A company that runs reception desks in hotels, clinics and offices needs a self-driving reception and guide robot: a touchscreen for a face, two arms that gesture, and a wheeled base. It greets visitors and leads them to a room while the staff stay at the desk. The company owns its robots and pays for their repairs, so its technicians must be able to change a battery, an arm or a screen on site with hand tools.

The robot works indoors, among the public, on hard floors. It must not drive down stairs, and no gap at the neck may trap a finger. Its emergency stop follows IEC 60204-1. It returns by itself to the company's charging dock, which has two sprung contacts 56 mm apart, 41 mm above the floor, and an infrared beacon. The company's pages are laid out for a 13.3-inch landscape touchscreen.

The maker assembles and tests in house and has a general machine and fabrication shop. Its suppliers cast, forge, mould, form, print, cut, coat and populate circuit boards.

| Need | Target or limit |
|---|---|
| Volume | 1,000 a year |
| Works cost | 3,000 euros |
| Footprint, arms down | 520 x 520 mm at most |
| Height | 1,350 mm at most |
| Screen centre above floor | 950 to 1,200 mm |
| Mass | 22 kg at most |
| Speed | 1.0 m/s at least |
| Stop from top speed | within 0.7 m |
| Running time | 9 h at a mean 40 W |
| Recharge | 3 h at most |
| Floor | 8 mm sills, 1:12 ramps |
| Arm lift, forward | 100 degrees at least |
| Load hung on a hand | 0.2 kg |
| Force of a moving hand | 15 N at most |
| Head turn; screen tilt | 40 degrees each way; 25 degrees in all |
| Hand resting on a screen corner | 100 N |

## Design

**What the numbers ask**

I allow 20 kg. A 1:12 ramp then takes 20 × 9.81 × 0.083 = 16 N of thrust. A raised arm of about 0.45 kg, centred 0.18 m out, with 0.2 kg hung 0.33 m out, needs 0.8 + 0.65 = 1.45 N m. The worst load on the head is the 100 N hand, about 150 mm off centre: 15 N m.

**Moving among people**

1. *Driven wheels on the middle axis, four castors.* With the axle 130 mm ahead of the middle of a 520 mm base, the tail would sweep a 390 mm radius into whoever stands beside it. With a central axle, the 460 mm rounded square turns within about 242 mm, and the hanging hands within about 252 mm.

2. *Sprung driven wheels.* The castors define the floor plane. On an 8 mm sill the front pair would lift rigid wheels by about 4.5 mm, and the drive would be lost. Each wheel therefore hangs on a milled aluminium swing arm that drops 8.7 mm and rises 10.3 mm. The foot of a 1:12 ramp needs about 6.5 mm.

3. *Low trailing pivots.* The pivot lies 90 mm ahead of the axle and 42 mm up, so 42/90 = 0.47 of the thrust presses the tyre down. The 48 N spring gives 48 × 42/90 = 22 N at the tyre. With the unsprung weight, each tyre carries about 43 N. I estimate 59 N of thrust for a 10 mm sill: 59/2 × 0.07 = 2.1 N m per wheel, and a grip of 59/(86 + 0.47 × 59) = 0.52.

4. *Hub motors.* A geared motor and belt would do, but adds wearing parts that the operator pays for. A 140 mm hub motor gives 2 N m rated and 5 N m peak, and reaches 1.2 m/s at 164 rpm.

5. *Castors far out fore and aft.* Inside a rounded band, a castor further out lengthwise must come in sideways. I choose length, 316 mm, for hard stops, which leaves a track of only 192 mm.

6. *Battery between the wheels.* At 25.2 V, 15 Ah would last 25.2 × 15/40 = 9.4 h, but only from a new pack used to the last. I fit 18 Ah: 25.2 × 18/40 = 11.3 h. Shutting down before it is empty, and ageing, may take a fifth of that; then the pack is changed. It lies 34 mm above the floor, in a tray that unscrews from below. Its lead has 150 mm of slack, folded under the deck, so that the plug comes down with it.

**A frame that works without its skin**

7. *Separate frame and shells.* Load-bearing shells would save parts, but every repair would dismantle the structure. A 4 mm aluminium base plate carries four posts, a 3 mm deck, two 20 × 20 rails 707 mm long, and a bent bridge for shoulders and neck. A cast frame needs tooling; cut and bent sheet does not, which suits the cost aim.

8. *Moulded ABS skins.* Thermoforming has cheaper tools but gives no screw bosses or lapped seams. At 1,000 a year I mould 3 mm body shells, a 4 mm bottom band and 2 mm arms. Flat pieces, such as the service hatch, are cut from sheet.

**Arms that give way**

9. *Servo, 2:1 gears and a slip clutch.* A servo directly on the shoulder stalls at 4.9 N m. With the weights helping, the hand would push with (4.9 + 1.45)/0.34 = 19 N, over the limit. I put a 2:1 spur pair behind a clutch that slips near 2.5 N m: (2.5 + 1.45)/0.34 = 12 N. The drive's rated 2 N m still lifts the loaded arm. A 590 N disc spring squeezes an acetal wheel between two steel plates; at a friction of 0.21 and a 9.8 mm mean radius that gives 2.4 N m.

10. *Finding zero after a slip.* A flag on a clutch plate turns with the arm and passes an inductive switch. The hollow 12 mm stainless shaft runs in two 6801 bearings, 42.5 mm apart, and passes the arm light's lead.

**A head that people lean on**

11. *Yaw.* The same servo turns a 25 mm hollow shaft in two 6805 bearings. Their centres are 35.5 mm apart, so the hand puts 15/0.0355 = 420 N on each, well below their static rating of about 2.6 kN. Turning the head takes only a few tenths of a newton metre; 2 N m is rated. There is no clutch here, so the wheel is keyed aluminium and bears the stall torque, 2 × 4.9 = 9.8 N m: 9.8/0.027 = 360 N at the teeth causes about 80 MPa at its tooth roots, yield 276, and 98 MPa at the brass pinion's, yield 124 even when soft.

12. *Tilt.* Hanging the head on a servo's own output would put the hand's load into its gears. Instead a yoke with two flanged F6802 bearings carries it: 100 × (150 + 27)/53 = 330 N on one. The servo drives through the shoulders' gears and clutch. The 1.6 kg head, at most 60 mm off the axis, needs 0.94 N m of the rated 2. The bracket between pin and head is bent from 3 mm sheet: in 2 mm, the hand would cause about 140 MPa, close to the yield of 160; in 3 mm it is 140 × (2/3)² = 62 MPa.

13. *The display is not structure.* A 3 mm plate carries the head and stands 2 mm behind the display. Foam pads press the display into the bezel.

14. *Neck gap.* A ball-shaped guard, 76 mm in radius about the tilt axis, fills the head's notch and nods close over the neck sleeve.

**Seeing, stopping and wiring**

15. A lidar looks forward from a slot, a depth camera from the chest, and six cliff sensors look out under the band, four ahead and two behind. On the cliff sensors alone the robot keeps to 0.4 m/s and stops in 73 mm; they see an edge 90 mm or more before a front castor reaches it.

16. The stop board works on two channels without software: it brakes the wheels first, then removes their power and, 0.2 s later, shorts the motor windings. On a 1:12 ramp it rolls free in between, by about 0.82 × 0.2²/2 = 0.016 m. Down a 1:12 ramp, the full 1.5 m/s² would tip the robot with about 15.9 N m against 17 N m, and need a grip of 0.7. It therefore slows to 0.6 m/s before a ramp on its map, and on the ramp a tilt sensor on the control board keeps it to that and halves the braking: 15.9 × (0.75 + 0.82)/(1.5 + 0.82) = 10.8 N m, and a grip of 31/(86 − 0.47 × 31) = 0.43. On the cliff sensors alone it keeps to 0.3 m/s there, and stops in 0.3²/(2 × 0.75) + 0.015 = 0.075 m.

17. The harness climbs between the rails, power mainly on one side and data on the other. Head cables pass the 16 mm yaw bore and cross the tilt axis in a slack loop. Limited travel needs no slip rings.

**Bought**

- Hub motors, castors, four identical servos, bearings
- Battery, wheel driver, computers, display
- Lidar, cameras, sensors, speaker, switches, fasteners

**Making**

- Frame sheet: laser-cut aluminium, bent where needed; 5052 for the bent pieces
- Shells, panels, arms, bezel: moulded ABS with draft; light rings: moulded polycarbonate
- Shafts, housings, hubs, spacers: turned; milled or drilled where needed
- Swing arms and clamps: milled; their pivot forks: laser-cut and bent steel, plated; rails: sawn extrusion
- Pinions: hobbed brass; shoulder and tilt wheels: hobbed acetal
- Pads: die-cut foam; boards: etched and reflowed

**Assembly**

1. Fit forks, cliff sensors, swing arms and wheels to the base plate.
2. Add tray, battery, driver, computer, posts, band and castors.
3. Add deck, rails, boards and lidar; lay the harness; lower the base shell.
4. Fit the crossbars, then the bridge with shoulders and neck built on the bench.
5. Fit yoke, guard, face, tilt pin and head shell.
6. Fit the arms, then front, back and hatch, plugging in each.
7. Test the stop circuit with the wheels raised.

For service, the battery drops out with its tray. An arm comes off at one set screw and a plug once the back is off. The bezel and display unscrew once the head shell is off.

**Check**

| Target | Verdict |
|---|---|
| Footprint | Met: 460 × 460 mm |
| Height; screen centre | Met: 1,199 mm; 1,078 mm |
| Mass | Open until weighed: summed 19.9 kg against 22 kg; the rated 19 kg is below that sum and has to be corrected |
| Speed | Met: 1.2 m/s, on level floor that the depth camera has found whole |
| Stop | To be tested: 1.2²/(2 × 1.5) + 0.06 = 0.54 m |
| Running time | Met: 11.3 h from a new pack, which is changed once early shutdown and ageing take a fifth: 11.3 × 0.8 = 9.0 h |
| Recharge | To be tested: 18 Ah/7 A = 2.6 h, which leaves 0.4 h for the taper |
| Dock; screen | Contacts 56 mm apart and 41 mm up, docking to be tested; 13.3 inches met |
| 8 mm sills | To be tested; forward only |
| 1:12 ramps | Driving to be tested; parking missed: unpowered, it creeps |
| Arm lift; hung load | Lift met: 120 degrees. Load to be tested: it needs 1.45 of the drive's 2 N m, but also depends on clutch friction |
| Hand force | To be tested: 12 N, depends on clutch friction |
| Head turn; tilt | Met: 45 degrees each way; 30 in all |
| 100 N on a corner | To be tested: about 62 MPa estimated in the tilt bracket, yield 160. On a lower corner, 100 × 0.054 = 5.4 N m slips the 2.5 N m clutch, and the head nods to its stop, which the test must include |
| Neck gap, stairs, emergency stop | To be tested; on a ramp the emergency stop does not hold, as the robot then creeps, until the brakes of step 2 are fitted |
| Repair on site | To be tested: the layout gives access, and the battery's lead has the slack to come down with the tray |
| Volume | Not shown: the processes suit 1,000 a year, but the hours of machining and assembly per robot have to be worked out against the shop's capacity |
| Works cost | Not costed; untooled sheet frame, one servo type and shared gears serve it. Bought units, pieces, moulds and labour must be priced against 3,000 euros before release |

Weak spots still to be cured:

- The narrow castor track: a side push of 109 × 96/1,078 = 10 N at the screen lifts one pair, and I estimate that a sustained 20 N overturns the robot. This needs attention before public use.

- There is no bumper, and nothing sees obstacles behind, so it reverses at 0.1 m/s, only on to its dock.

**Next steps**

None of these is in the model that follows yet; all of them hold up its release.

1. Widen the base toward 520 mm, castors and driven wheels with it, and ballast it low within 22 kg; work out the gain, then prove it by push and tilt tests. It will need more room to turn.
2. Add a 1 N m spring-applied brake with a hand release to each driven wheel: 2 × 1/0.07 = 29 N against 16 N. The 5.5 mm between wheel and swing arm are too narrow for it, so its place, in the hub motor or outside the wheel, and the way to its release have to be worked out.
3. Put a soft switching edge along the band's rear, wired to the stop board and placed so that the dock does not press it. Where that is depends on the dock's outline, which the company has to give.

design.py (build123d, millimetres) builds the pieces and their assembly, and ends with product, the parts list, where each made piece names the folder of its shop programs. Its other words: bodies: what moves as one, the first standing still; joins: how the copies of a body hold; joints: a tree, each at 0 in the pose drawn; holds_by: the pair that keeps a setting, or hand, or load; stops: copies that meet at the end of a range; couples: gears, screws, belts and cables; rolls: how it runs on the floor; springs: their two ends; cables: drawn only; order: each copy with the way it comes from, and how far; show: about six seconds of the product at work; along: threaded on before the wire is fixed; yearly: how many are made in a year; spec: the ratings, loads, sizes and flows of such a product; drives: what moves each axis; tools: tool points with their payload. Part 1 of 5:

FILE: design.py
"""Reception robot: a touchscreen head, two gesturing arms and a base on two hub motors. It faces -y; its left is +x."""

import math
from bisect import bisect
from functools import cache
from itertools import accumulate

from build123d import *


LEFT, RIGHT, FRONT, BACK, OUTER, INNER = 1, -1, -1, 1, 1, -1
SIDES = (LEFT, RIGHT)
X, Y, Z = Vector(1, 0, 0), Vector(0, 1, 0), Vector(0, 0, 1)
ON_BASE = (Align.CENTER, Align.CENTER, Align.MIN)
UNDER_TOP = (Align.CENTER, Align.CENTER, Align.MAX)
FAR = 600  # longer than anything that a cut has to pass

# Skirt and torso: height, half width, depth in front, depth behind, fullness
TORSO_ROWS = [(50, 229, 229, 229, 2.4), (130, 223, 223, 223, 2.4), (197, 210, 210, 210, 2.4), (251, 192, 192, 190, 2.3), (303, 167, 168, 164, 2.3),
              (355, 140, 141, 136, 2.25), (408, 123, 122, 117, 2.2), (470, 117, 116, 109, 2.2), (540, 120, 116, 107, 2.2), (640, 130, 116, 107, 2.2),
              (730, 144, 112, 106, 2.3), (800, 156, 105, 102, 2.4), (840, 160, 98, 96, 2.4), (870, 155, 88, 88, 2.4), (895, 141, 75, 77, 2.4),
              (912, 116, 62, 66, 2.3), (923, 82, 51, 55, 2.2), (933, 42, 42, 42, 2)]
SKIN_LEAN = 0.015  # draft of each half at its parting
WALL = 3  # body shells and their black panels
GAP = 0.3  # between two shells
SEAT = WALL + GAP  # depth of a panel's recess
LAP, LAP_LONG, LAP_TOP = 1.4, 3, 790  # lapped seam between front and back
DRAFT = 0.5  # bosses and sleeves
SHUT_OFF = 4  # lean of the faces on which a mould's cavity shuts on its core
GATE_LAND = 0.4  # a flat on a gated edge keeps the gate's vestige off the piece beside it
SLOT_LOW, SLOT_HIGH, SLOT_BACK, SLOT_END, SLOT_COVE, ROOF_DRAFT = 197, 218, -18, 10, 6, 0.6
NECK_HOLE, HUB_HOLE = 78, 41

# Edges of the panels: (x, z) from the centre line upward, or (y, z) along the side
COLLAR_EDGE = [(0, 838), (15, 840), (28, 845), (40, 855), (50, 870), (56, 885), (60, 900), (64, 920), (66, 945)]
BIB_EDGE = [(0, 679), (28, 681), (51, 690), (70, 705), (86, 730), (99, 760), (114, 810), (123, 845), (132, 882), (135, 910), (136, 940)]
SHIELD_EDGE = [(0, 471), (20, 473), (37, 478), (56, 490), (73, 510), (88, 540), (101, 580), (112, 620), (121, 660), (130, 705), (140, 760), (149, 810), (153, 845), (153, 890)]
BAND_REAR = [(-165, 366), (-128, 387), (-104, 405), (-86, 420), (-64, 440), (-46, 460), (-30, 486), (-21, 525), (-18, 600), (-18, 700), (-20, 765), (-24, 800), (-26, 825), (-18, 844), (8, 852)]
BAND_FORE = [(-170, 470), (-104, 515), (-77, 560), (-59, 620), (-46, 700), (-42, 760), (-39, 810), (-35, 834), (-26, 853), (-12, 863), (8, 866)]
BAND_TOP, BAND_TIP = 867, 388.8
NAPE_EDGE = [(0, 872), (25, 876), (45, 888), (58, 905), (64, 922), (66, 945)]
CAPE_EDGE = [(0, 790), (45, 796), (85, 815), (114, 848), (131, 884), (135, 912), (136, 940)]
BIB_BOSSES = [(0, -99, 700), (68, -87, 765), (-68, -87, 765), (88, -69, 850), (-88, -69, 850)]
BAND_BOSSES = [(0, -104, 424), (68, -83, 448), (-68, -83, 448), (96, -60, 550), (-96, -60, 550)]
CAPE_BOSSES = [(0, 83, 830), (78, 70, 850), (-78, 70, 850)]
BOSS, PILOT, PILOT_DEEP, CUP, SCREW_WAY = 6.5, 2.3, 9, 7.6, 3.3  # for 2.9 screws in plastic
INSERT_BOSS, INSERT_HOLE, SLEEVE_BORE = 9.5, 5, 8.6  # for M4 screws
SPRUE_HOLE, FRONT_SPRUE_Z, BACK_SPRUE_Z = 10, 452, 580  # the sprue is drilled away under a panel

# Chest: speaker and depth camera
SPEAKER_Z = 767
SPEAKER_Y, SPEAKER_PITCH, SPEAKER_OPENING, SPEAKER_RIM = -90, 63, 74, 78
GRILLE_RINGS, GRILLE_HOLE = [(35, 40), (31, 40), (27, 40), (23, 40), (18, 20), (13, 20), (7, 10)], 1.8
WINDOW_Z, WINDOW_LONG, WINDOW_WIDE, WINDOW_T, WINDOW_Y, WINDOW_LEDGE = 623, 84, 20, 2, -113.5, 2
CAMERA_SIZE, CAMERA_Y, CAMERA_PITCH = (25, 25, 90), -84, 45
CAMERA_BRACKET, CAMERA_BOSSES, CAMERA_BOSS_Y = (72, 60), (58, 44), -100

# Back: stop button and service hatch
STOP_Z, STOP_Y, STOP_SEAT, STOP_HOLE = 745, 101, 46, 22.3  # 22 mm push-button cut-out, IEC 60947-5-1
HATCH_Z, HATCH_Y, HATCH_SIZE, HATCH_SCREWS = 530, 97, (90, 140), (74, 124)
HATCH_WINDOW, HATCH_WINDOW_Z, PANEL_HOLE = (60, 84), 520, 16.2
SWITCH_AT, RELEASE_AT, CHARGER_AT, HATCH_SOCKET_AT = (15, 17), (-15, 17), (0, -37), (0, -11)
ROCKER, ROCKER_CUT, ROCKER_DEEP, ROCKER_TABS, ROCKER_TILT = (24, 21, 2), (22, 19.6), 12.5, 7.5, 10
STOP_DEEP, STOP_BLOCK, SWITCH_DEEP, SOCKET_DEEP = 47, 38, 33, 12

# Bottom band
BAND_LOW, BAND_HIGH, BAND_HALF, BAND_FULL, BAND_WALL = 26, 58, 230, 2.35, 4
BAND_FLANGE, BAND_LIP, CASTOR_NOTCH = 206, (224.2, 222.2, 3), 72
BAND_SCREWS = [(211, 0), (-211, 0), *((i * x, k * y) for x, y in ((157, 157), (32, 210)) for i in SIDES for k in SIDES)]
DOCK_SIZE, DOCK_Y, DOCK_Z, CONTACT_X, DOCK_SCREW_X, DOCK_PILOT, RECEIVER_D = (90, 20, 25), 218, 41, 28, 14, 11, 8
DOCK_TOP = BAND_HIGH - BAND_WALL + 0.5  # the block lies in a shallow seat under the flange
CONTACT_HEAD, CONTACT_SHANK, CONTACT_LONG, LUG_T, LUG_BARREL, LUG_END = (16, 2), (6, 18), 30, 1.6, 2.1, 14
WASHER = (9, 4.3, 0, 0.8)  # ISO 7089 M4

# Arm: height, inner x, outer x, front y, rear y
ARM_ROWS = [(504, 176, 184, -116, -96), (510, 167, 193, -136, -74), (526, 158, 204, -155, -48), (550, 153, 212, -165, -22), (580, 150, 216, -156, -2),
            (610, 150, 216, -130, 11), (645, 151, 213, -96, 23), (690, 154, 209, -75, 35), (750, 158, 206, -61, 44), (800, 162, 202, -50, 44),
            (830, 163, 199, -41, 41), (850, 166, 195, -30, 31), (860, 171, 189, -16, 18), (863, 176, 184, -6, 8)]
ARM_X, ARM_FULL, ARM_WALL = 180, 2.3, 2
ELBOW_LINE, ELBOW_GROOVE = [(-125, 648), (-88, 634), (-55, 631), (-20, 618), (22, 590)], (1.2, 0.7)
ARM_PEGS, PEG_D, PEG_LONG, ARM_BOSS, ARM_INSERT = [(12, 725), (-12, 640)], 3.6, 5, 7, 4
RING_AT, RING_ANGLE, RING_AXES, RING_WIDE, RING_BREAK = (-91, 573), 38, (57, 39), 6, 4
RING_FLOOR_X, RING_WALL, LED_X, LED_AXES, RING_SCREW, LED_WINDOW = 193, 2, 188, (56, 38), 24, 14

# Head: depth behind the face, half width, lowest, highest, fullness across and upward
HEAD_ROWS = [(0, 183, -126, 126, 4.2, 2.6), (30, 181, -118, 124, 4, 2.6), (60, 175, -108, 120, 3.7, 2.6), (85, 163, -97, 112, 3.4, 2.6),
             (105, 140, -81, 95, 3, 2.5), (118, 104, -58, 70, 2.7, 2.4), (125, 44, -22, 32, 2.4, 2.3)]
HEAD_WALL, FACE_LEAN = 2.5, 15
FACE_TILT = 90 - FACE_LEAN
BEZEL_AXES, BEZEL_T, BEZEL_LIP = (181, 124), 3, (179.8, 121.6, 1.8, 4)
SCREEN, SCREEN_CORNER = (294, 172), 12
DISPLAY = (300, 178, 6)  # 13.3 inch module
DISPLAY_GAP = 2  # the plate that carries the head stands clear of the module's back
DISPLAY_PAD, DISPLAY_PADS = (30, 15, 3), (260, 86)  # squeezed by a third, they press the module into the bezel
FRAME_FRONT = -DISPLAY[2] - DISPLAY_GAP
DISPLAY_BOSSES, HEAD_SCREWS, HEAD_STANDOFF = (320, 80), (210, 100), 14
NECK_NOTCH, NECK_NOTCH_TOP = 83, -69
GUARD_R, GUARD_WALL, GUARD_PLAY, GUARD_CHIN, GUARD_FRONT = 76, 2, 0.5, -119, -5.5  # the ball that shuts the notch
GUARD_FLANGE, GUARD_SCREWS, GUARD_SCREW_Y = (128, 18), 114, -109
GUARD_RIB, GUARD_RIB_SLOPE = (2.4, -16, -46), (-102, -95, -98)  # root and the ends of its top; heights at the flange and at its tail, and the tail's depth
GUARD_SLOT, GUARD_SLOT_X, GUARD_SLOT_Z, GUARD_WAY, GUARD_WAY_Z = (7, 82), 26.1, -64, (30, 42), -69  # for the yoke's uprights, and for the cables
GUARD_LAND = 87.5  # the slots' rear ends are blunted on a circle this wide, where they would run out to a feather edge
EYE_Y, EYE_LENS, EYE_SCREWS, MIC_Y, MIC_PITCH, MIC_SCREWS, SMALL_BOSS = 108, 6, 22, 96, 30, 60, (5, 5, 1.7)
APP_BOARD, APP_Y, APP_SCREWS, APP_STANDOFF = (130, 76), 34, (122, 68), 10
ANTENNA, ANTENNA_X = (50, 10, 0.4), 60

# Sheet and screws
THIN, THICK, BOARD_T = 2, 3, 1.6
BEND_RADIUS = {THIN: 2, THICK: 4}  # inside
CLEAR = {2.5: 2.9, 3: 3.4, 4: 4.5, 5: 5.5, 6: 6.6, 10: 10.5}  # ISO 273
PITCH = {2.5: 0.45, 3: 0.5, 4: 0.7, 5: 0.8, 6: 1, 8: 1.25, 10: 1.5}  # ISO 261
CLINCH = {4: (5.4, 7.9), 5: (6.4, 8.7)}  # hole and body
STANDOFF = {3: 4.2, 4: 7.1}
DOWEL, DOWEL_TIGHT, DOWEL_SLIP = (3, 8), 2.98, 3.02  # ISO 8734 m6, and the reamers for its two holes
DOWEL_SLOT = 4.5  # the second of two dowels lies in a slot that points at the first
GROMMET_HOLE, EDGE, EDGE_BREAK = 20, 0.5, 0.3  # EDGE: lead-in chamfers; EDGE_BREAK: on the base plate's cut edges

# Chassis
TRACK, WHEEL_D, WHEEL_WIDE = 304, 140, 43
TYRE_CROWN, TYRE_SHOULDER, TYRE_RIBS, TYRE_BLOCKS, TYRE_GROOVE = 1.5, 3, 5, 30, (1.5, 2.5)
CASTOR_X, CASTOR_D, CASTOR_TREAD, CASTOR_GAP, CASTOR_CAP = 96, 50, 16.5, 4, (12, 4)
CASTOR_Y, CASTOR_TRAIL = 158, 19  # as far out as they can swivel inside the band
PLATE_Z, PLATE_T, PLATE_HALF, PLATE_ARCS = 70, 4, 220, (330, 170)
PLATE_TOP = PLATE_Z + PLATE_T
WHEEL_WELL, CLAMP_WELL, PLATE_GROMMET = (52, 156), (70, 56), (0, 198)
# The cliff sensors look out under the band, at spots that lie outside all wheels: an edge at any angle is seen 90 or more before a front castor reaches it.
CLIFF_SITES = {"nose": (36, -180, 38), "front": (170, -108, 8), "rear": (170, 108, 8)}  # the left ones: x, y, and how far each is turned outward
CLIFF_Z, CLIFF_DIP, CLIFF_PITCH, CLIFF_WIDE, CLIFF_SCREWS = 50, 30, 1, 16, (22, 34)
CLIFF_WAYS, CLIFF_WAY = {"nose": (0, -206), "front": (146, -94), "rear": (146, 94)}, 10  # where their leads pass the plate
AXLE_D, AXLE_FLAT, AXLE_LONG = 15, 6.5, 52  # hub motor's axle
AXLE_GROOVE = (AXLE_D + 0.05, 8)  # squares the axle to its arm
# The swing arms trail from low pivots: 0.47 of a tyre's thrust presses it on to the floor, and lightens the castors that it pushes over a sill.
SWING_LONG, PIVOT_Z, SPRING_LEVER, PIN_D = 90, 42, 42, 8
PIVOT_Y = FRONT * SWING_LONG
SWING_WIDE, SWING_HIGH, SWING_END, SWING_EYE = 25, 18, 138, 12
SWING_X = TRACK / 2 - AXLE_LONG + SWING_WIDE / 2  # the end of the axle's flat stops on the arm's outer face
SWING_RANGE = (-5.5, 6.7)  # the wheel drops 8.7 and rises 10.3: enough for a 10 mm sill or the foot of a 5 degree ramp
CLAMP_LONG, CLAMP_HIGH, CLAMP_SLIT, CLAMP_SCREWS, CLAMP_THREAD, CLAMP_EAR = 44, 16, 1, 29, 15, (41, 6)
CLIP_GROOVE, SPRING_SEAT = (7, 0.95), (22, 10)  # groove for DIN 6799 7; the spring's pocket and its drain
BUSH, FORK_INSIDE, BUFFERS = (10, 15, 1, 7.5), 27.7, (-36, 42)
FORK_WEB, FORK_SCREWS, FORK_DOWELS = (-33, 15), (-26, 8), (-19, 1)  # from the pivot
SPRING_D, SPRING_WIRE, SPRING_COILS, SPRING_FREE, CAP_T, CAP_SPIGOT, SPRING_POCKET = 20, 1.6, 6, 50, 3, 5, 10  # 48 N as fitted
PRELOAD_SCREW, PRELOAD_TRAVEL, CAP_SOCKET = (5, 20), 3, (5.1, 4)  # a set screw moves the cap this far each way, which gives 43 to 54 N
SPRING_LOW, SPRING_TOP = PIVOT_Z + SWING_HIGH / 2 - SPRING_POCKET, PLATE_Z - PRELOAD_TRAVEL - CAP_T
SPRING_FITTED = SPRING_TOP - SPRING_LOW
HUB_LEAD, HUB_LOOP_Z, LEAD_CLIP_AT = 5, 116, (100, 104)  # each motor's lead rises in a loop that takes up the wheel's travel, and is clipped to the plate behind it
LEAD_CLIP, EDGE_GUARD = (10, 1.2, 10.5), (46, 4, 1)  # width, thickness and reach to its screw; length, grip and wall
BATTERY, BATTERY_Z, BATTERY_PAD, PAD_GAP, PAD_HEIGHT, PAD_X = (130, 160, 80), 34, (25, 110, 3), 2, 52, 42  # the pads are squeezed by a third
TRAY_SIDE, TRAY_RELIEF, STRAP_WIDE, TRAY_SCREWS, TRAY_LONG = 68, 2, 40, (84, 188), 204
DRIVER, DRIVER_Y, COMPUTER, COMPUTER_Y, BOX_SCREWS = (110, 78, 30), 144, (110, 90, 36), -150, (120, 56)
DECK_Z, POST_D, POST_THREAD, POSTS = 150, 12, 12, (168, 124)
DECK_TOP = DECK_Z + THICK
DECK_OUTLINE, DECK_GROMMETS = [(52, -196), (52, -130), (104, -104), (122, -56), (122, 84), (104, 168)], [(90, 114), (-88, 32), (0, -122), (105, 84)]
BASE_SCREWS, BASE_OPENING = [(80, -92), (-80, -92), (92, 154), (-92, 154)], (270, -6, 136, 60)
LIDAR_Y, LIDAR_D, LIDAR_COLLAR = -165, 50, (52, 33)
LIDAR_Z, LIDAR_BASE, LIDAR_HIGH, LIDAR_SCREWS, LIDAR_FEET = 166, (55.5, 24), 51, 43, 84
POWER_BOARD, POWER_Y, CONTROL_BOARD, CONTROL_Y, BOARD_INSET, BOARD_STANDOFF = (160, 100), 114, (110, 64), -72, 5, 10
STOP_BOARD, STOP_BOARD_X = (50, 100), 95
BOARD_Z = DECK_Z + BOARD_STANDOFF
POWER_PLUGS = {"battery": (62, -32), "wheels": (27, -8), "dock": (67, -2), "socket": (46, -42), "stop": (66, 24), "arms": (14, -42),
               "neck": (-14, -42), "head": (-31, -42), "computer": (-42, -42), "control": (-62, -42)}
STOP_PLUGS = {"power": (-20, 27), "button": (20, 0), "hatch": (17.5, 16), "phases": (0, 35), "driver": (20, 33), "control": (0, -45)}
DRIVER_PLUGS = {"left": (44, -24), "right": (-44, -24), "power": (24, 10), "bus": (-20, -24), "phases": (44, -8), "stop": (44, 8)}
COMPUTER_PLUGS = {"lidar": (LEFT, 11), "control": (LEFT, -11), "power": (RIGHT, 22), "head": (RIGHT, 0), "camera": (RIGHT, -22)}  # side and y
COMPUTER_SOCKET, COMPUTER_SOCKET_Z, PLUG_LONG = (12, 14, 9), 24, 40  # room for a booted RJ45 or a USB-A plug
APP_PLUGS = {"power": (14, -28), "network": (-14, -28), "speaker": (0, -28), "microphones": (52, 14), "display": (52, 0), "camera": (0, 28), "left": (35, 28), "right": (-35, 28)}
SOCKET, BATTERY_PLUG, DISPLAY_PLUG, SERVO_PLUGS = (11, 8, 6), (50, 60), (118, 0), (-18, -28)
CONTROL_PLUGS = {"power": (-29, 25), "driver": (-11, 25), "dock": (2, 25), "right ring": (20, 25), "left ring": (32, 25), "computer": (-30, -25), "stop": (50, 11),
                 "left front cliff": (50, -15), "left rear cliff": (50, -5), "right front cliff": (-50, -15), "right rear cliff": (-50, -5),
                 "left nose cliff": (42, -15), "right nose cliff": (-42, -15), "left index": (-50, 5), "right index": (-50, 15)}

# Spine
RAIL, RAIL_X, RAIL_Y, RAIL_CORE = 20, 50, 15, 4.2  # 20 x 20 profile, slot 6
RAIL_SLOT = [(3.1, 10.5), (3.1, 8.2), (5.5, 8.2), (5.5, 6.6), (2.8, 3.9)]
RAIL_WASHER_T = 4  # square washers bridge the slots under the bolts' heads
FOOT_BOLTS, FOOT_SCREWS, FOOT_OUTLINE = (172, 196), (40, 64), [(-28, 0), (58, 0), (58, 14), (27, 54), (3, 54), (-28, 14)]
CROSSBARS, CROSSBAR, SHELL_X, SHELL_POST, POST_STUD = (395, 700), (200, 28), 90, 70, 8
CROSSBAR_Y = RAIL_Y - RAIL / 2
SHELF_WIDE, SHELF_DEEP, SHELF_DROP, HARNESS = 72, 40, 20, (18, 27)
# Each group's own lead ends in a plug, and meets the harness in an in-line socket. An arm's plug is 5.4 across corners, and passes the shoulder shaft's bore.
LINE_SOCKET, LINE_SOCKET_Z, HATCH_SOCKET = (10, 12, 6), 706, (21, 24, 12)
SOCKETS_X = {"Arm socket": (31, -31), "Index socket": (19, -19), "Stop socket": (7,), "Speaker socket": (-7,)}  # on the back of the upper crossbar
ARM_PLUG, INDEX_PLUG, STOP_PLUG, SPEAKER_PLUG, HATCH_PLUG = (4.3, 3.2), (5.5, 3.2), (7.5, 3.5), (5.8, 4.5), (18, 9.6)
BRIDGE_TOP, BRIDGE_HALF, BRIDGE_Y, BRIDGE_LOW, BRIDGE_GROMMET = 863, 102, (-34, 58), 765, (72, 38)

# Joints
SHOULDER_Z, SHOULDER_RANGE = 825, (-20, 120)
YAW_RANGE, PITCH_RANGE, OVERRUN = (-45, 45), (-10, 20), 4
PITCH_Z, PITCH_IN_HEAD = 1015, (-53, -44)
SERVO, SERVO_NOSE, SERVO_HOLES = (45, 25, 36), 10, [(11, 10), (11, -10), (31, 10), (31, -10)]
HORN_D, HORN_LOW, HORN_TOP, HORN_PCD, HORN_WAY, HORN_BOSS = 20, 2, 6, 14, 21, (6.8, 1)
MODULE, PINION_TEETH, WHEEL_TEETH, BACKLASH, GEAR_FROM, GEAR_TO = 1.5, 18, 36, 0.14, 9, 17
PILOT_PLAY = 0.2  # of the servos' screws and the housings' spigots in the bridge: each pair keeps 0.13 to 0.43 of backlash
CENTRES = MODULE * (PINION_TEETH + WHEEL_TEETH) / 2
PINION_HUB, PINION_SPIGOT, PINION_BORE = 23, 1.5, 7
SHOULDER_BEARING, YAW_BEARING, PITCH_BEARING = (12, 14.9, 21, 5), (25, 28.8, 37, 7), (15, 17.9, 24, 5)  # 6801, 6805, F6802: bore, inner ring, outside, width
SEAT_GRIP, FLOAT, SLIDE = 0.01, 0.02, 0.04  # interference of the bearings' rings (bores M7, shafts m5), clearance of a floating ring (g6) and of a sliding fit
SPIGOT, STOP_PIN, STOP_SLOT, STOP_SLOT_DEEP, JOINT_GAP, PITCH_FLANGE = 2.5, 4, 4.5, 4.5, 1, 1.1
PIN_SEAT = STOP_PIN - 0.02  # a press-fit reamer's size for the m6 stop pins, which the arm's root and the yoke's foot also shut in
SHOULDER_HOUSING = dict(spigot=24, flange=42, flange_long=12, body=36, long=45, bore=18.5, pcd=34, stop=14.25)
YAW_HOUSING = dict(spigot=40.5, flange=55, flange_long=12, body=53, long=40, bore=34, pcd=49, stop=22.5)
SHAFT_BORE, SHAFT_COLLAR, SHAFT_FLAT, SHAFT_STUB, SHAFT_TAIL, SHAFT_THREAD = 6, 15, 5, 12, 33, 14
CLUTCH_D, DISC_SPRING = 26, (25, 12.2, 0.7, 0.95)  # DIN 2093 C 25, pressed from 1.6 to 0.95 high
FLAG_R, FLAG_ANGLE, INDEX_R, INDEX_ANGLE = 29, 30, 26, 25  # the clutch plate's flag covers the index switch until the arm is 5 degrees forward
INDEX, INDEX_GAP, INDEX_NUT = (5, 25, 0.5), 0.7, (7, 2.5)
HUB_D, HUB_LONG, HUB_PCD, HUB_SET_SCREW, HUB_BORES = 36, 13, 24, 6.5, (6.2, 8)
HUB_X = BRIDGE_HALF + SHOULDER_HOUSING["long"] + JOINT_GAP
ARM_ROOT_X, ARM_ROOT_D, ROOT_FLOOR = HUB_X + HUB_LONG, 38, 1.5 * ARM_WALL
YAW_BORE, YAW_COLLAR, YAW_FLANGE, YAW_FLANGE_T, YAW_PILOT, YAW_TAIL = 16, 28.5, 62, 7, 20, 25
YAW_WHEEL_FROM, YAW_WHEEL_TO, KEY_Z, KEYWAY_TO = 7, 21, -13.5, 14.8
KEY, KEY_DEEP, CIRCLIP = (5, 5, 12), 3, (23.9, 1.2, 1.3)  # DIN 6885 A; DIN 471: groove, ring, groove's width
NECK_Z = BRIDGE_TOP + YAW_HOUSING["long"] + JOINT_GAP + YAW_FLANGE_T
NECK_D, NECK_WALL, NECK_TOP, NECK_SCREW_Y = 75, 2.5, 946, 25
YOKE_HALF, YOKE_WIDE, YOKE_SCREWS, YOKE_TOP = 28, 36, 24, 17
PITCH_STOP, PITCH_SLOT, STOP_LUG = 24, 9.2, 7.5  # the head of an M5 screw, straight above the axis, is the stop
CHEEK_X, SERVO_TILT = 30, 30  # the pitch servo stands behind the axis, with its tail toward the neck
CHEEK_STUDS, CHEEK_Y, CHEEK_HIGH = (32, 28), -44, 50
PITCH_PIN_HEAD, PIN_CENTRE, PITCH_DOWEL_R, SLEEVE_COLLAR = (28, 6), 4, 10, 17.5


# ---------------------------------------------------------------- lofted skins


def even(rows, count):
    """Rows at even steps, on curves that pass through the given rows and never overshoot them."""
    steps = [math.hypot(b[0] - a[0], max(abs(v - u) for u, v in zip(a[1:], b[1:]))) for a, b in zip(rows, rows[1:])]
    rates = [[(v - u) / h for u, v in zip(a, b)] for a, b, h in zip(rows, rows[1:], steps)]
    slopes = [rates[0], *([2 * p * q / (p + q) if p * q > 0 else 0 for p, q in zip(a, b)] for a, b in zip(rates, rates[1:])), rates[-1]]
    run, out = [0, *accumulate(steps)], []
    for i in range(count):
        s = run[-1] * i / (count - 1)
        k = min(bisect(run, s), len(steps)) - 1
        t, h = (s - run[k]) / steps[k], steps[k]
        out.append([(1 + 2 * t) * (1 - t) ** 2 * a + t * (1 - t) ** 2 * h * p + t * t * (3 - 2 * t) * b + t * t * (t - 1) * h * q
                    for a, b, p, q in zip(rows[k], rows[k + 1], slopes[k], slopes[k + 1])])
    return out


def arch(half, high, p, q, spans, lean=0.0):
    """Evenly spaced points (across, up) on half of a superellipse; p and q say how full it is, and lean is its draft."""
    turns = [k * math.pi / 400 for k in range(401)]
    rise = [math.sin(t) ** (2 / q) if 0 < k < 400 else 0 for k, t in enumerate(turns)]
    fine = [Vector((half - lean * high * r) * math.copysign(abs(math.cos(t)) ** (2 / p), math.cos(t)), high * r) for t, r in zip(turns, rise)]
    run = [0, *accumulate((b - a).length for a, b in zip(fine, fine[1:]))]
    spots = [(min(bisect(run, s := run[-1] * k / spans), 400) - 1, s) for k in range(spans + 1)]
    return [tuple(fine[i] + (fine[i + 1] - fine[i]) * ((s - run[i]) / (run[i + 1] - run[i])))[:2] for i, s in spots]


def sunk(grid, depth, closed=False):
    """A grid of sections moved inward by depth, square to the surface; the first and the last section stay flat."""
    out, count = [], len(grid[0])
    for i, row in enumerate(grid):
        before, after, middle, moved = grid[max(i - 1, 0)], grid[min(i + 1, len(grid) - 1)], sum(row, Vector()) / count, []
        for j, point in enumerate(row):
            across = row[(j + 1) % count] - row[j - 1] if closed else row[min(j + 1, count - 1)] - row[max(j - 1, 0)]
            moved.append(across.cross(after[j] - before[j]).normalized())
        way = math.copysign(depth, sum(n.dot(middle - p) for n, p in zip(moved, row)))
        moved = [p + n * way for p, n in zip(row, moved)]
        if i in (0, len(grid) - 1):
            level = sum(p.Z for p in moved) / count
            moved = [Vector(p.X, p.Y, level) for p in moved]
        out.append(moved)
    return out


def half_body(grid, depth, pull):
    """Half a body through arched sections, depth under its skin. The deeper it lies, the further it reaches past the parting."""
    wires = []
    for row in sunk(grid, depth):
        row[0], row[-1] = (p - pull * (p.dot(pull) - grid[0][0].dot(pull) + depth / 4) for p in (row[0], row[-1]))
        ways = [(b - a) * 0.25 + pull * (b - a).dot(pull) * 0.75 for a, b in (row[:2], row[-2:])]
        curve = Edge.make_spline(row, ways, parameters=list(range(len(row))), scale=False)
        wires.append(Wire([curve, Edge.make_line(row[-1], row[0])]))
    return Solid.make_loft(wires)


@cache
def torso_grid(side):
    return [[Vector(x, side * y, z) for x, y in arch(half, front if side == FRONT else back, n, n, 16, SKIN_LEAN)] for z, half, front, back, n in even(TORSO_ROWS, 44)]


@cache
def torso(side, depth=0):
    """The front or the back half of skirt and torso."""
    return half_body(torso_grid(side), depth, Vector(0, side, 0))


@cache
def arm_grid(side):
    return [[Vector(ARM_X + side * x, (y0 + y1) / 2 + y, z) for y, x in arch((y1 - y0) / 2, outer - ARM_X if side == OUTER else ARM_X - inner, ARM_FULL, ARM_FULL, 10, SKIN_LEAN)]
            for z, inner, outer, y0, y1 in even(ARM_ROWS, 40)]


@cache
def arm(side, depth=0):
    """The outer or the inner half of the left arm."""
    return half_body(arm_grid(side), depth, Vector(side, 0, 0))


def oval(half, high, p, q, z=0, spans=16):
    """Points round a whole superellipse."""
    top = arch(half, high, p, q, spans)[:-1]
    return [Vector(s * x, s * y, z) for s in (1, -1) for x, y in top]


def closed_curve(points):
    return Wire([Edge.make_spline(points, periodic=True, parameters=list(range(len(points) + 1)))])


@cache
def skirt(depth=0):
    """The skirt all round, from the band to above the lidar slot."""
    grid = [back[:-1] + front[:0:-1] for back, front in zip(torso_grid(BACK)[:10], torso_grid(FRONT))]
    return Solid.make_loft([closed_curve(row) for row in sunk(grid, depth, closed=True)])


@cache
def skull(depth=0):
    """The head behind the face, which lies in z = 0 and looks along +z."""
    grid = [[p + Y * (low + high) / 2 for p in oval(half, (high - low) / 2, across, up, -w)] for w, half, low, high, across, up in even(HEAD_ROWS, 14)]
    grid = sunk(grid, depth, closed=True)
    grid[0] = [Vector(p.X, p.Y, depth / 4) for p in grid[0]]
    return Solid.make_loft([closed_curve(row) for row in grid])


# ---------------------------------------------------------------- features


def tan(degrees):
    return math.tan(math.radians(degrees))


def corners(wide, long, x=0, y=0):
    """The four corners of a rectangle about (x, y)."""
    return [(x + i * wide / 2, y + k * long / 2) for i in (1, -1) for k in (1, -1)]


def polar(radius, degrees):
    return radius * math.cos(math.radians(degrees)), radius * math.sin(math.radians(degrees))


def bolt_circle(diameter, first=45):
    return [polar(diameter / 2, first + 90 * k) for k in range(4)]


def slab(x=(-FAR, FAR), y=(-FAR, FAR), z=(-FAR, 2 * FAR)):
    return Solid.make_box(x[1] - x[0], y[1] - y[0], z[1] - z[0], Plane((x[0], y[0], z[0])))


def peg(at, way, d, long, draft=0):
    """A round pin that is d across where it starts, and widens by its draft."""
    start = Plane(at, z_dir=way)
    return Solid.make_cone(d / 2, d / 2 + long * tan(draft), long, start) if draft else Solid.make_cylinder(d / 2, long, start)


def prism(shape, plane, long):
    return Solid.extrude(plane * shape.faces()[0], plane.z_dir * long)


def cut(*tools):
    """Takes these solids off the part that is being built."""
    add(list(tools), mode=Mode.SUBTRACT)


def inside_corners(part, longer=0):
    """The edges, longer than so, along which two faces meet in a sharp inside corner."""
    sides = {}
    for face in part.faces():
        for edge in face.edges().filter_by(lambda edge: edge.length > longer):
            sides.setdefault(edge, []).append(face.normal_at(edge @ 0.5))
    return ShapeList(edge for edge, normals in sides.items() if normals[0].cross(normals[-1]).dot(edge % 0.5) < -0.5)


def add_bosses(spots, way, d, within, pilot=PILOT, long=45):
    """Screw bosses that run from their free ends into the wall, cored right down to it."""
    add([solid for at in spots for solid in ((peg(at, way, d, long, DRAFT) - peg(at, way, pilot, long, -DRAFT)) & within).solids()])


def drilled(at, way, d, deep):
    """A blind hole with the point of its drill."""
    return peg(at, way, d, deep).fuse(Solid.make_cone(d / 2, 0, d / 2 * tan(31), Plane(Vector(at) + way * deep, z_dir=way)))


def tapped(at, way, d, deep):
    """A blind tapped hole, drilled three pitches deeper than its thread."""
    return peg(at, way, d, deep).fuse(drilled(at, way, round(d - PITCH[d], 2), deep + 3 * PITCH[d]))


def sketch_holes(spots, d):
    with Locations(*spots):
        Circle(d / 2, mode=Mode.SUBTRACT)


def through_holes(plane, spots, d, deep=None):
    """Holes against the plane's normal: so deep, or through everything."""
    with Locations(plane), Locations(*spots):
        Hole(d / 2, deep)


def shifted(points, by):
    """The points of a curve, moved to the right of its way."""
    points = [Vector(p) for p in points]
    ways = [(points[min(k + 1, len(points) - 1)] - points[max(k - 1, 0)]).normalized() for k in range(len(points))]
    return [p + Vector(way.Y, -way.X) * by for p, way in zip(points, ways)]


def closed_face(points, *rest):
    """A face that is bounded by a smooth curve and by straight lines through the remaining points."""
    back = [points[-1], *map(Vector, rest), points[0]]
    return Face(Wire([Edge.make_spline(points), *(Edge.make_line(a, b) for a, b in zip(back, back[1:]))]))


def inside_edge(edge, grow):
    """All that lies within a U-shaped panel edge, from front to back."""
    points = shifted([(-x, z) for x, z in edge[:0:-1]] + edge, grow)
    return prism(closed_face(points), Plane.XZ.offset(-FAR / 3), 2 * FAR / 3)


def ahead_of(edge, grow, top):
    """All that lies in front of and above an edge along the torso's side."""
    points = shifted(edge, grow)
    return prism(closed_face(points, (points[-1].X, top), (points[0].X - 1, top)), Plane.YZ.offset(-FAR / 3), 2 * FAR / 3)


def rounded(wide, high, radius):
    with BuildSketch() as shape:
        if 2 * radius < wide:
            RectangleRounded(wide, high, radius)
        else:
            SlotOverall(high, wide, rotation=90)
    return shape.sketch


def rounded_polygon(points, radius):
    with BuildSketch() as shape:
        with BuildLine():
            FilletPolyline(*points, radius=radius, close=True)
        make_face()
    face = shape.sketch.face()
    return face if face.normal_at().Z > 0 else -face


def stop_slot(radius, start, size, wide=STOP_SLOT):
    """The arc in which a stop pin runs."""
    with BuildSketch() as slot:
        SlotArc(Edge.make_three_point_arc(*(polar(radius, start + k * size / 2) for k in range(3))), wide)
    return slot.sketch


def both_halves(points):
    return points + [(-x, y) for x, y in points[::-1]]


def bent(path, t):
    """The section of a bent sheet along its middle line."""
    path = [Vector(p) for p in path]
    ways = [(b - a).normalized() for a, b in zip(path, path[1:])]
    lefts = [Vector(-way.Y, way.X) * t / 2 for way in ways]
    shifts = [lefts[0], *((a + b) / (1 + a.dot(b) / a.dot(a)) for a, b in zip(lefts, lefts[1:])), lefts[-1]]
    with BuildSketch() as section:
        Polygon(*(p - s for p, s in zip(path, shifts)), *(p + s for p, s in zip(path[::-1], shifts[::-1])), align=None)
        for p, shift, a, b in zip(path[1:], shifts[1:], ways, ways[1:]):
            inward = shift * math.copysign(1, a.cross(b).Z)
            fillet(section.vertices().sort_by_distance(p + inward)[0], BEND_RADIUS[t])
            fillet(section.vertices().sort_by_distance(p - inward)[0], BEND_RADIUS[t] + t)
    return section.sketch


def hat(span, long, flange, crown):
    """The middle line of a hat section: its walls are span apart, flange and crown are heights."""
    return [(-long / 2, flange), (-span / 2, flange), (-span / 2, crown), (span / 2, crown), (span / 2, flange), (long / 2, flange)]


def turned(outside, inside=(), edge=EDGE):
    """Half the section of a turned piece. Both lists give (diameter, from, to) along z; every outer corner is chamfered, the bore's shoulders too."""
    rim = [Vector(d / 2, z) for d, *ends in outside for z in ends]
    rim += [Vector(d / 2, z) for d, *ends in inside[::-1] for z in ends[::-1]] or [Vector(0, rim[-1].Y), Vector(0, rim[0].Y)]
    points = []
    for before, p, after in zip(rim[-1:] + rim, rim, rim[1:] + rim[:1]):
        size = min(edge, (p - before).length / 3, (after - p).length / 3)
        size = math.floor(size * 10 + 0.01) / 10 if p.X and (p - before).cross(after - p).Z > 0 else 0
        points += [p + (before - p).normalized() * size, p + (after - p).normalized() * size] if size else [p]
    return Face(Wire.make_polygon(points))


def revolved(outside, inside=(), edge=EDGE):
    """Adds a turned body about z to the part that is being built."""
    revolve(Plane.XZ * turned(outside, inside, edge), Axis.Z)


def gear_outline(teeth):
    """Involute teeth of 20 degrees, with one tooth on +x."""
    pitch = MODULE * teeth / 2
    base, tip, root = pitch * math.cos(math.radians(20)), pitch + MODULE, pitch - 1.25 * MODULE
    involute = lambda r: math.sqrt(max((r / base) ** 2 - 1, 0)) - math.acos(min(base / r, 1))
    half = lambda r: math.degrees((math.pi * MODULE / 2 - BACKLASH) / (2 * pitch) + involute(pitch) - involute(r))
    radii, edges, step = [root + (tip - root) * k / 6 for k in range(7)], [], 360 / teeth
    for at in (k * step for k in range(teeth)):
        edges += [Edge.make_spline([polar(r, at - half(r)) for r in radii]),
                  Edge.make_three_point_arc(polar(tip, at - half(tip)), polar(tip, at), polar(tip, at + half(tip))),
                  Edge.make_spline([polar(r, at + half(r)) for r in radii[::-1]]),
                  Edge.make_three_point_arc(polar(root, at + half(root)), polar(root, at + step / 2), polar(root, at + step - half(root)))]
    return Face(Wire(edges))


# ---------------------------------------------------------------- frames

FACE = Pos(0, 0, PITCH_Z) * Rot(FACE_TILT, 0, 0) * Pos(0, -PITCH_IN_HEAD[0], -PITCH_IN_HEAD[1])  # z looks out of the screen
RING = Plane((0, *RING_AT), x_dir=(0, *polar(1, RING_ANGLE)), z_dir=X)  # the left light ring; its long axis points to the elbow
FRONT_FIXINGS = [Vector(s * SHELL_X, CROSSBAR_Y - THICK - SHELL_POST, z) for z in CROSSBARS for s in SIDES]
BACK_FIXINGS = [Vector(s * SHELL_X, CROSSBAR_Y + SHELL_POST, z) for z in CROSSBARS for s in SIDES]
SPEAKER_FIXINGS = [Vector(x, SPEAKER_Y, z) for x, z in corners(SPEAKER_PITCH, SPEAKER_PITCH, 0, SPEAKER_Z)]
CAMERA_FIXINGS = [Vector(x, CAMERA_BOSS_Y, z) for x, z in corners(*CAMERA_BOSSES, 0, WINDOW_Z)]
HATCH_FIXINGS = [Vector(x, HATCH_Y, z) for x, z in corners(*HATCH_SCREWS, 0, HATCH_Z)]
RING_FIXINGS = [RING.from_local_coords((s * RING_SCREW, 0, LED_X - ARM_WALL)) for s in SIDES]
HUB_FIXINGS = [Vector(ARM_ROOT_X + ROOT_FLOOR, y, SHOULDER_Z + z) for y, z in bolt_circle(HUB_PCD)]


def facing(at, way):
    """The place of a screw or the like whose +z points that way."""
    return Plane(at, z_dir=way).location


def on_back(y, z):
    return Plane((0, y, z), x_dir=-X, z_dir=Y)


def on_front(y, z):
    return Plane((0, y, z), x_dir=X, z_dir=-Y)


# ---------------------------------------------------------------- body shells, moulded in ABS


def bib_zone(grow):
    return inside_edge(BIB_EDGE, grow) - inside_edge(COLLAR_EDGE, -grow)


def band_zone(grow):
    return ahead_of(BAND_REAR, grow, BAND_TOP + grow) - inside_edge(SHIELD_EDGE, -grow)


def cape_zone(grow):
    return inside_edge(CAPE_EDGE, grow) - inside_edge(NAPE_EDGE, -grow)


def joint_holes():
    """The ways for the neck and the two arm hubs, which both halves share."""
    return [peg((0, 0, BRIDGE_TOP), Z, NECK_HOLE, FAR / 4), *(peg((s * BRIDGE_HALF, 0, SHOULDER_Z), X * s, HUB_HOLE, FAR / 4) for s in SIDES)]


def speaker_way():
    return peg((0, SPEAKER_Y, SPEAKER_Z), -Y, SPEAKER_OPENING, 30, -DRAFT)


def panel_cups(bosses, way, depth):
    """The pockets in which a panel's bosses sit."""
    return [peg(Vector(at) - way * depth, way, CUP + 4 * depth / 3, 50, DRAFT) for at in bosses]


@cache
def front_form(depth):
    """The front shell as a solid, depth under its outer face: with the panels' recesses, the window's seat and the roof of the lidar slot."""
    with BuildPart() as form:
        add(torso(FRONT, depth))
        for zone in (bib_zone, band_zone):
            cut(zone(depth) - torso(FRONT, SEAT + depth))
        cut(*panel_cups(BIB_BOSSES + BAND_BOSSES, -Y, depth))
        grow = GAP + 2 * depth
        cut(prism(rounded(WINDOW_WIDE + grow, WINDOW_LONG + grow, WINDOW_WIDE), on_front(WINDOW_Y + depth, WINDOW_Z), 20))
        cut(Pos(0, 0, SLOT_HIGH + depth) * Rot(-ROOF_DRAFT, 0, 0) * slab(z=(-FAR, 0)))
    return form.part


def slot_cove():
    """Rounds the lidar slot's upper corner, just ahead of the base shell's wall. Its middle is left out, and passes over the lidar."""
    wall, top = SLOT_BACK + 0.5, SLOT_HIGH + WALL / 2
    with BuildSketch() as section:
        Polygon((wall, top), (wall - SLOT_COVE, top), (wall - SLOT_COVE, SLOT_HIGH - SLOT_COVE + 1), (wall, SLOT_HIGH - SLOT_COVE + 1), align=None)
        with Locations((wall - SLOT_COVE - 0.5, SLOT_HIGH - SLOT_COVE)):
            Circle(SLOT_COVE, mode=Mode.SUBTRACT)
    return [prism(section.sketch, Plane.YZ.offset(s * LIDAR_D), s * FAR / 2) & torso(FRONT) for s in SIDES]


def make_front_shell():
    with BuildPart() as shell:
        add(front_form(0))
        add(slot_cove())
        cut(front_form(WALL))
        cut(slab(y=(-GAP / 2, FAR)))
        cut(torso(FRONT, LAP) & slab(y=(-LAP_LONG, FAR), z=(SLOT_HIGH + 2 * WALL, LAP_TOP)))  # rebate of the lapped seam
        cut(*joint_holes())
        add(peg((0, SPEAKER_Y, SPEAKER_Z), -Y, SPEAKER_RIM, 30, DRAFT) & torso(FRONT, SEAT + WALL / 2))  # collar that parts the cone's front from its back
        cut(speaker_way())
        cut(prism(rounded(WINDOW_WIDE - 2 * WINDOW_LEDGE, WINDOW_LONG - 2 * WINDOW_LEDGE, WINDOW_WIDE), on_front(CAMERA_Y, WINDOW_Z), 40))
        cut(*(peg(at, Y, SCREW_WAY, 2 * WALL) for at in BIB_BOSSES + BAND_BOSSES))
        add_bosses(SPEAKER_FIXINGS, -Y, BOSS, torso(FRONT, SEAT + WALL / 2))
        add_bosses(CAMERA_FIXINGS, -Y, BOSS, torso(FRONT, WALL / 2))
        add_bosses(FRONT_FIXINGS, -Y, INSERT_BOSS, torso(FRONT, WALL / 2), INSERT_HOLE)
        cut(peg((0, -90, FRONT_SPRUE_Z), -Y, SPRUE_HOLE, 40))
        fillet(inside_corners(shell.part, longer=FAR).sort_by(Axis.Z)[0], WALL / 2)  # between the skirt and the slot's roof
    return shell.part


@cache
def back_form(depth):
    """The back shell as a solid, depth under its outer face: with the cape's recess, the seats of stop button and hatch, and the screws' sleeves."""
    with BuildPart() as form:
        add(torso(BACK, depth))
        cut(cape_zone(depth) - torso(BACK, SEAT + depth))
        cut(*panel_cups(CAPE_BOSSES, Y, depth))
        cut(peg((0, STOP_Y - depth, STOP_Z), Y, STOP_SEAT + 2 * depth, 20, 3))
        with BuildSketch(on_back(HATCH_Y - depth, HATCH_Z)):
            RectangleRounded(HATCH_SIZE[0] + 1 + 2 * depth, HATCH_SIZE[1] + 1 + 2 * depth, 8.5 + depth)
        extrude(amount=20, taper=-3, mode=Mode.SUBTRACT)
        cut(*(peg(at + Y * (WALL - depth), Y, SLEEVE_BORE + 4 * depth / 3, 120, DRAFT) for at in BACK_FIXINGS))
    return form.part


def make_back_shell():
    with BuildPart() as shell:
        add(back_form(0))
        cut(back_form(WALL))
        cut(slab(y=(-FAR, GAP / 2)), slab(z=(-FAR, SLOT_HIGH)))
        seam = slab(y=(GAP - LAP_LONG, GAP), z=(SLOT_HIGH + 3 * WALL, LAP_TOP - WALL))
        add((torso(FRONT, LAP + GAP) & seam) - torso(FRONT, WALL - GAP / 3))  # lip of the lapped seam
        cut(*joint_holes())
        cut(*(peg(at, -Y, SCREW_WAY, 2 * WALL) for at in CAPE_BOSSES), *(peg(at, Y, CLEAR[4], 2 * WALL) for at in BACK_FIXINGS))
        cut(peg((0, STOP_Y, STOP_Z), -Y, STOP_HOLE, 2 * WALL), peg((0, HATCH_Y, BACK_SPRUE_Z), -Y, SPRUE_HOLE, 2 * WALL))
        cut(prism(rounded(*HATCH_WINDOW, 8), on_back(HATCH_Y, HATCH_WINDOW_Z), -2 * WALL))
        add([peg(at - Y * PILOT_DEEP, Y, BOSS, PILOT_DEEP - WALL / 2, DRAFT) for at in HATCH_FIXINGS])
        cut(*(peg(at, -Y, PILOT, PILOT_DEEP, DRAFT) for at in HATCH_FIXINGS))
    return shell.part


def add_panel(side, zone, bosses):
    """A black panel that lies flush in its recess and is screwed on from inside."""
    add(torso(side) & zone)
    cut(torso(side, WALL))
    cut(slab(y=sorted((side * GAP / 2, -side * FAR))))
    add_bosses(bosses, Y * side, BOSS, torso(side, WALL / 2))


def make_bib():
    with BuildPart() as bib:
        add_panel(FRONT, bib_zone(-GAP), BIB_BOSSES)
        grille = [polar(radius, 360 * k / count) for radius, count in GRILLE_RINGS for k in range(count)]
        cut(*(peg((x, SPEAKER_Y, SPEAKER_Z + z), -Y, GRILLE_HOLE, 30) for x, z in grille))
        cut(slab(z=(0, BIB_EDGE[0][1] + GAP + GATE_LAND)))  # land for the gate
    return bib.part


def make_v_band():
    with BuildPart() as band:
        add_panel(FRONT, band_zone(-GAP), BAND_BOSSES)
        cut(ahead_of(BAND_FORE, 0, BAND_TOP + 10))  # leaves a land along the inner edge
        cut(slab(z=(0, BAND_TIP)))  # land for the gate
    return band.part


def make_cape():
    with BuildPart() as cape:  # carries the bib's straps on over the shoulders
        add_panel(BACK, cape_zone(-GAP), CAPE_BOSSES)
        cut(slab(z=(0, CAPE_EDGE[0][1] + GAP + GATE_LAND)))  # land for the gate
    return cape.part


def make_chest_window():
    with BuildPart() as window:
        extrude(rounded(WINDOW_WIDE, WINDOW_LONG, WINDOW_WIDE), WINDOW_T)
    return window.part

def make_hatch():
    with BuildPart() as hatch:
        with BuildSketch():
            RectangleRounded(*HATCH_SIZE, 8)
            sketch_holes(corners(*HATCH_SCREWS), SCREW_WAY)
            sketch_holes([SWITCH_AT, CHARGER_AT], PANEL_HOLE)
            with Locations(RELEASE_AT):
                RectangleRounded(*ROCKER_CUT, EDGE, mode=Mode.SUBTRACT)
        extrude(amount=WALL)
    return hatch.part


@cache
def base_form(depth):
    """The base shell as a solid, depth under its outer face: its top is the floor and the back wall of the lidar slot."""
    with BuildPart() as form:
        add(skirt(depth))
        floor, top, wall = SLOT_LOW - depth, SLOT_HIGH - GAP - depth, SLOT_BACK + depth
        with BuildSketch(Plane.YZ) as slot:
            Polygon((-FAR, floor), (wall, floor), (wall + 1, top), (FAR, top), (FAR, FAR), (-FAR, FAR), align=None)
            fillet(slot.vertices().sort_by_distance((wall, floor))[0], SLOT_END + depth)
        extrude(amount=FAR, both=True, mode=Mode.SUBTRACT)
        cut(*(peg((x, y, DECK_TOP + WALL - depth), Z, SLEEVE_BORE + 4 * depth / 3, 80, DRAFT) for x, y in BASE_SCREWS))
    return form.part


def make_base_shell():
    with BuildPart() as shell:
        add(base_form(0))
        cut(base_form(WALL))
        fillet(inside_corners(shell.part).filter_by_position(Axis.Z, SLOT_LOW - 2 * WALL, SLOT_HIGH), WALL / 2)  # under its top
        cut(slab(z=(-FAR, BAND_HIGH + GAP)))
        wide, front, rear, corner = BASE_OPENING
        with BuildSketch(Plane.XY.offset(SLOT_HIGH)):  # way for spine and harness
            add(rounded_polygon(both_halves([(wide / 2, front), (wide / 2, rear - corner), (wide / 2 - corner, rear)]), 15))
        extrude(amount=-2 * WALL, mode=Mode.SUBTRACT)
        cut(peg((0, LIDAR_Y, SLOT_LOW), -Z, LIDAR_D + 3, 2 * WALL), *(peg((x, y, DECK_TOP), Z, CLEAR[4], 2 * WALL) for x, y in BASE_SCREWS))
    return shell.part


def band_ring(low, high, z0, z1):
    """A drafted body with the band's outline, between two half widths."""
    return Solid.make_loft([closed_curve(oval(half, half, BAND_FULL, BAND_FULL, z)) for half, z in ((low, z0), (high, z1))], ruled=True)


def band_form(depth):
    return band_ring(BAND_HALF - depth, BAND_HALF - depth - 0.6, BAND_LOW - depth / 4, BAND_HIGH - depth)


def dock_notch():
    half, low = DOCK_SIZE[0] / 2 + 0.5, BAND_LOW - 1
    return prism(Face(Wire.make_polygon(both_halves([(half + (DOCK_TOP - low) * tan(SHUT_OFF), low), (half, DOCK_TOP)]))), Plane.XZ.offset(-FAR), FAR)


def make_bottom_band():
    with BuildPart() as band:
        add(band_form(0))
        cut(band_form(BAND_WALL).rotate(Axis.Z, 90))
        fillet(inside_corners(band.part), BAND_WALL / 2)  # under its flange, from the dock's notch all round
        outer, inner, high = BAND_LIP
        add(band_ring(outer, outer - 0.2, BAND_HIGH - 1, BAND_HIGH + high) - band_ring(inner, inner + 0.2, BAND_HIGH - 2, BAND_HIGH + high + 1))  # centres the base shell
        cut(band_ring(BAND_FLANGE, BAND_FLANGE, BAND_LOW, PLATE_Z))
        cut(*(peg((x, y, BAND_HIGH), -Z, CASTOR_NOTCH, BAND_WALL, 2 * DRAFT) for x, y in CASTORS))
        add_bosses([(x, y, PLATE_Z) for x, y in BAND_SCREWS], -Z, BOSS, slab(z=(BAND_HIGH - 1, FAR)))
        cut(dock_notch())
        cut(*(peg((s * DOCK_SCREW_X, DOCK_Y, BAND_HIGH), -Z, SCREW_WAY, BAND_WALL) for s in SIDES))
    return band.part


# ---------------------------------------------------------------- arms, drawn as the left one


def ring_body(grow, x0, x1, draft=0):
    """An oval body about the light ring's axis, from x0 to x1; it narrows by its draft."""
    ends = ((grow, x0), (grow - (x1 - x0) * tan(draft), x1))
    return Solid.make_loft([Wire.make_ellipse(RING_AXES[0] + g, RING_AXES[1] + g, RING.offset(x)) for g, x in ends], ruled=True)


def ring_break(grow):
    """The tab of the disc that interrupts the light ring."""
    half = RING_BREAK / 2 + grow
    return RING.location * slab((-half, half), (0, RING_AXES[1] + grow), (RING_FLOOR_X, FAR))


def elbow_groove(side):
    wide, deep = ELBOW_GROOVE
    upper, lower = shifted(ELBOW_LINE, -wide / 2), shifted(ELBOW_LINE, wide / 2)
    line = Wire([Edge.make_spline(upper), Edge.make_line(upper[-1], lower[-1]), Edge.make_spline(lower[::-1]), Edge.make_line(lower[0], upper[0])])
    return prism(Face(line), Plane.YZ.offset(ARM_X - 50), 100) - arm(side, deep)


@cache
def inner_arm_form(depth):
    """The inner half as a solid, depth under its outer face, with the root that sits on the hub."""
    with BuildPart() as form:
        add(arm(INNER, depth))
        add(peg((ARM_ROOT_X + depth * ROOT_FLOOR / ARM_WALL, 0, SHOULDER_Z), X, ARM_ROOT_D - 2 * depth, 10, 2))
    return form.part


@cache
def make_left_inner_arm():
    with BuildPart() as half:
        add(inner_arm_form(0))
        cut(inner_arm_form(ARM_WALL))
        wall = arm(INNER, ARM_WALL / 2) + slab(x=(ARM_X - 1, FAR))
        add_bosses([(ARM_X - GAP, y, z) for y, z in ARM_PEGS], -X, ARM_BOSS, wall, ARM_INSERT)  # sockets for the other half's pegs
        add_bosses(RING_FIXINGS, -X, ARM_BOSS, wall, ARM_INSERT)
        add(peg((ARM_ROOT_X + 1, 0, SHOULDER_Z), -X, SHOULDER_BEARING[0] - 0.2, 1.8))  # pilot in the hub's bore
        cut(*(peg(at, -X, CLEAR[3], ROOT_FLOOR) for at in HUB_FIXINGS), peg((ARM_ROOT_X - 2, 0, SHOULDER_Z), X, SHAFT_BORE + 2, 10))
        cut(elbow_groove(INNER))
    return half.part


@cache
def outer_arm_form(depth):
    """The outer half as a solid, depth under its outer face, with the well that holds the light."""
    with BuildPart() as form:
        add(arm(OUTER, depth))
        cut(ring_body(depth, LED_X - depth, LED_X + 40, -2 * DRAFT))
    return form.part


@cache
def make_left_outer_arm():
    with BuildPart() as half:
        add(outer_arm_form(0))
        cut(outer_arm_form(ARM_WALL))
        fillet(inside_corners(half.part, longer=FAR / 4), ARM_WALL / 2)  # at the floor and the mouth of the light's well
        wall = arm(OUTER, ARM_WALL / 2) + slab(x=(0, ARM_X + 1))
        add_bosses(HUB_FIXINGS, X, ARM_BOSS, wall, ARM_INSERT)
        add([peg((ARM_X - PEG_LONG, y, z), X, PEG_D, 45, DRAFT) & wall for y, z in ARM_PEGS])
        cut(*(peg(at, X, CLEAR[3], ARM_WALL) for at in RING_FIXINGS), peg((LED_X, *RING_AT), -X, LED_WINDOW, ARM_WALL))
        cut(elbow_groove(OUTER))
    return half.part


def ring_cup(depth):
    """The hollow of the light ring, depth into its wall."""
    return ring_body(depth - RING_WIDE, RING_FLOOR_X + RING_WALL - depth, RING_FLOOR_X + 40, -2 * DRAFT)


@cache
def make_left_light_ring():
    with BuildPart() as ring:  # a cup that leads the light up to its rim
        add(ring_body(0, LED_X, LED_X + 40) & arm(OUTER))
        cut(arm(OUTER, ARM_WALL) - ring_cup(RING_WALL), ring_cup(0))
        fillet(inside_corners(ring.part), RING_WALL / 2)
        cut(ring_break(GAP) - arm(OUTER, ARM_WALL + GAP))
        feet = [Vector(LED_X + BOARD_T, at.Y, at.Z) for at in RING_FIXINGS]
        add([peg(at, X, BOSS, RING_FLOOR_X + 1 - at.X, 4 * DRAFT) for at in feet])  # spacers over the LEDs
        cut(*(peg(at, X, CLEAR[3], 20) for at in feet))
    return ring.part


@cache
def make_left_light_disc():
    with BuildPart() as disc:
        add(arm(OUTER) & (ring_body(-RING_WIDE, RING_FLOOR_X, RING_FLOOR_X + 40) + ring_break(0)))
        cut(arm(OUTER, ARM_WALL))
        cut(slab(z=(disc.part.bounding_box().max.Z - GATE_LAND, 2 * FAR)))  # land for the gate
        feet = [(RING_FLOOR_X + RING_WALL, at.Y, at.Z) for at in RING_FIXINGS]
        add_bosses(feet, X, SLEEVE_BORE, arm(OUTER, ARM_WALL / 2), HUB_BORES[0])  # centred on the screws' heads
    return disc.part


def mirrored(left):
    with BuildPart() as right:
        add(mirror(left, Plane.YZ, mode=Mode.PRIVATE))
    return right.part


def make_right_inner_arm():
    return mirrored(make_left_inner_arm())


def make_right_outer_arm():
    return mirrored(make_left_outer_arm())


def make_right_light_ring():
    return mirrored(make_left_light_ring())


def make_right_light_disc():
    return mirrored(make_left_light_disc())


# ---------------------------------------------------------------- head and neck shells

HEAD_FIXINGS = [Vector(x, y, FRAME_FRONT - HEAD_STANDOFF) for x, y in corners(*HEAD_SCREWS)]
DISPLAY_FIXINGS = [Vector(x, y, FRAME_FRONT) for x, y in corners(*DISPLAY_BOSSES)]
EYE_FIXINGS = [Vector(s * EYE_SCREWS / 2, EYE_Y, -SMALL_BOSS[1]) for s in SIDES]
MIC_FIXINGS = [Vector(s * MIC_SCREWS / 2, MIC_Y, -SMALL_BOSS[1]) for s in SIDES]
MICROPHONES = [(k * MIC_PITCH / 2, MIC_Y) for k in (-3, -1, 1, 3)]
GUARD_FIXINGS = [Vector(s * GUARD_SCREWS / 2, GUARD_SCREW_Y, GUARD_FRONT) for s in SIDES]


@cache
def head_form(depth):
    with BuildPart() as form:
        add(skull(depth))
        cut(*(peg(at - Z * (HEAD_WALL - depth), -Z, SLEEVE_BORE + 1.6 * depth, 120, DRAFT) for at in HEAD_FIXINGS))
    return form.part


def neck_notch(play=0):
    with BuildSketch() as notch:
        with Locations((0, NECK_NOTCH_TOP - NECK_NOTCH)):
            SlotOverall(2 * (NECK_NOTCH - play), NECK_NOTCH - 2 * play, rotation=90)
    return prism(notch.sketch, Plane.XY.offset(1), -FAR / 4)


def make_head_shell():
    with BuildPart() as shell:
        add(head_form(0))
        cut(head_form(HEAD_WALL))
        fillet(inside_corners(shell.part).sort_by(Axis.Z)[:len(HEAD_FIXINGS)], HEAD_WALL / 2)  # roots of the sleeves
        cut(neck_notch())  # the neck guard fills it
        cut(*(peg(at, -Z, CLEAR[4], 2 * HEAD_WALL) for at in HEAD_FIXINGS))
    return shell.part
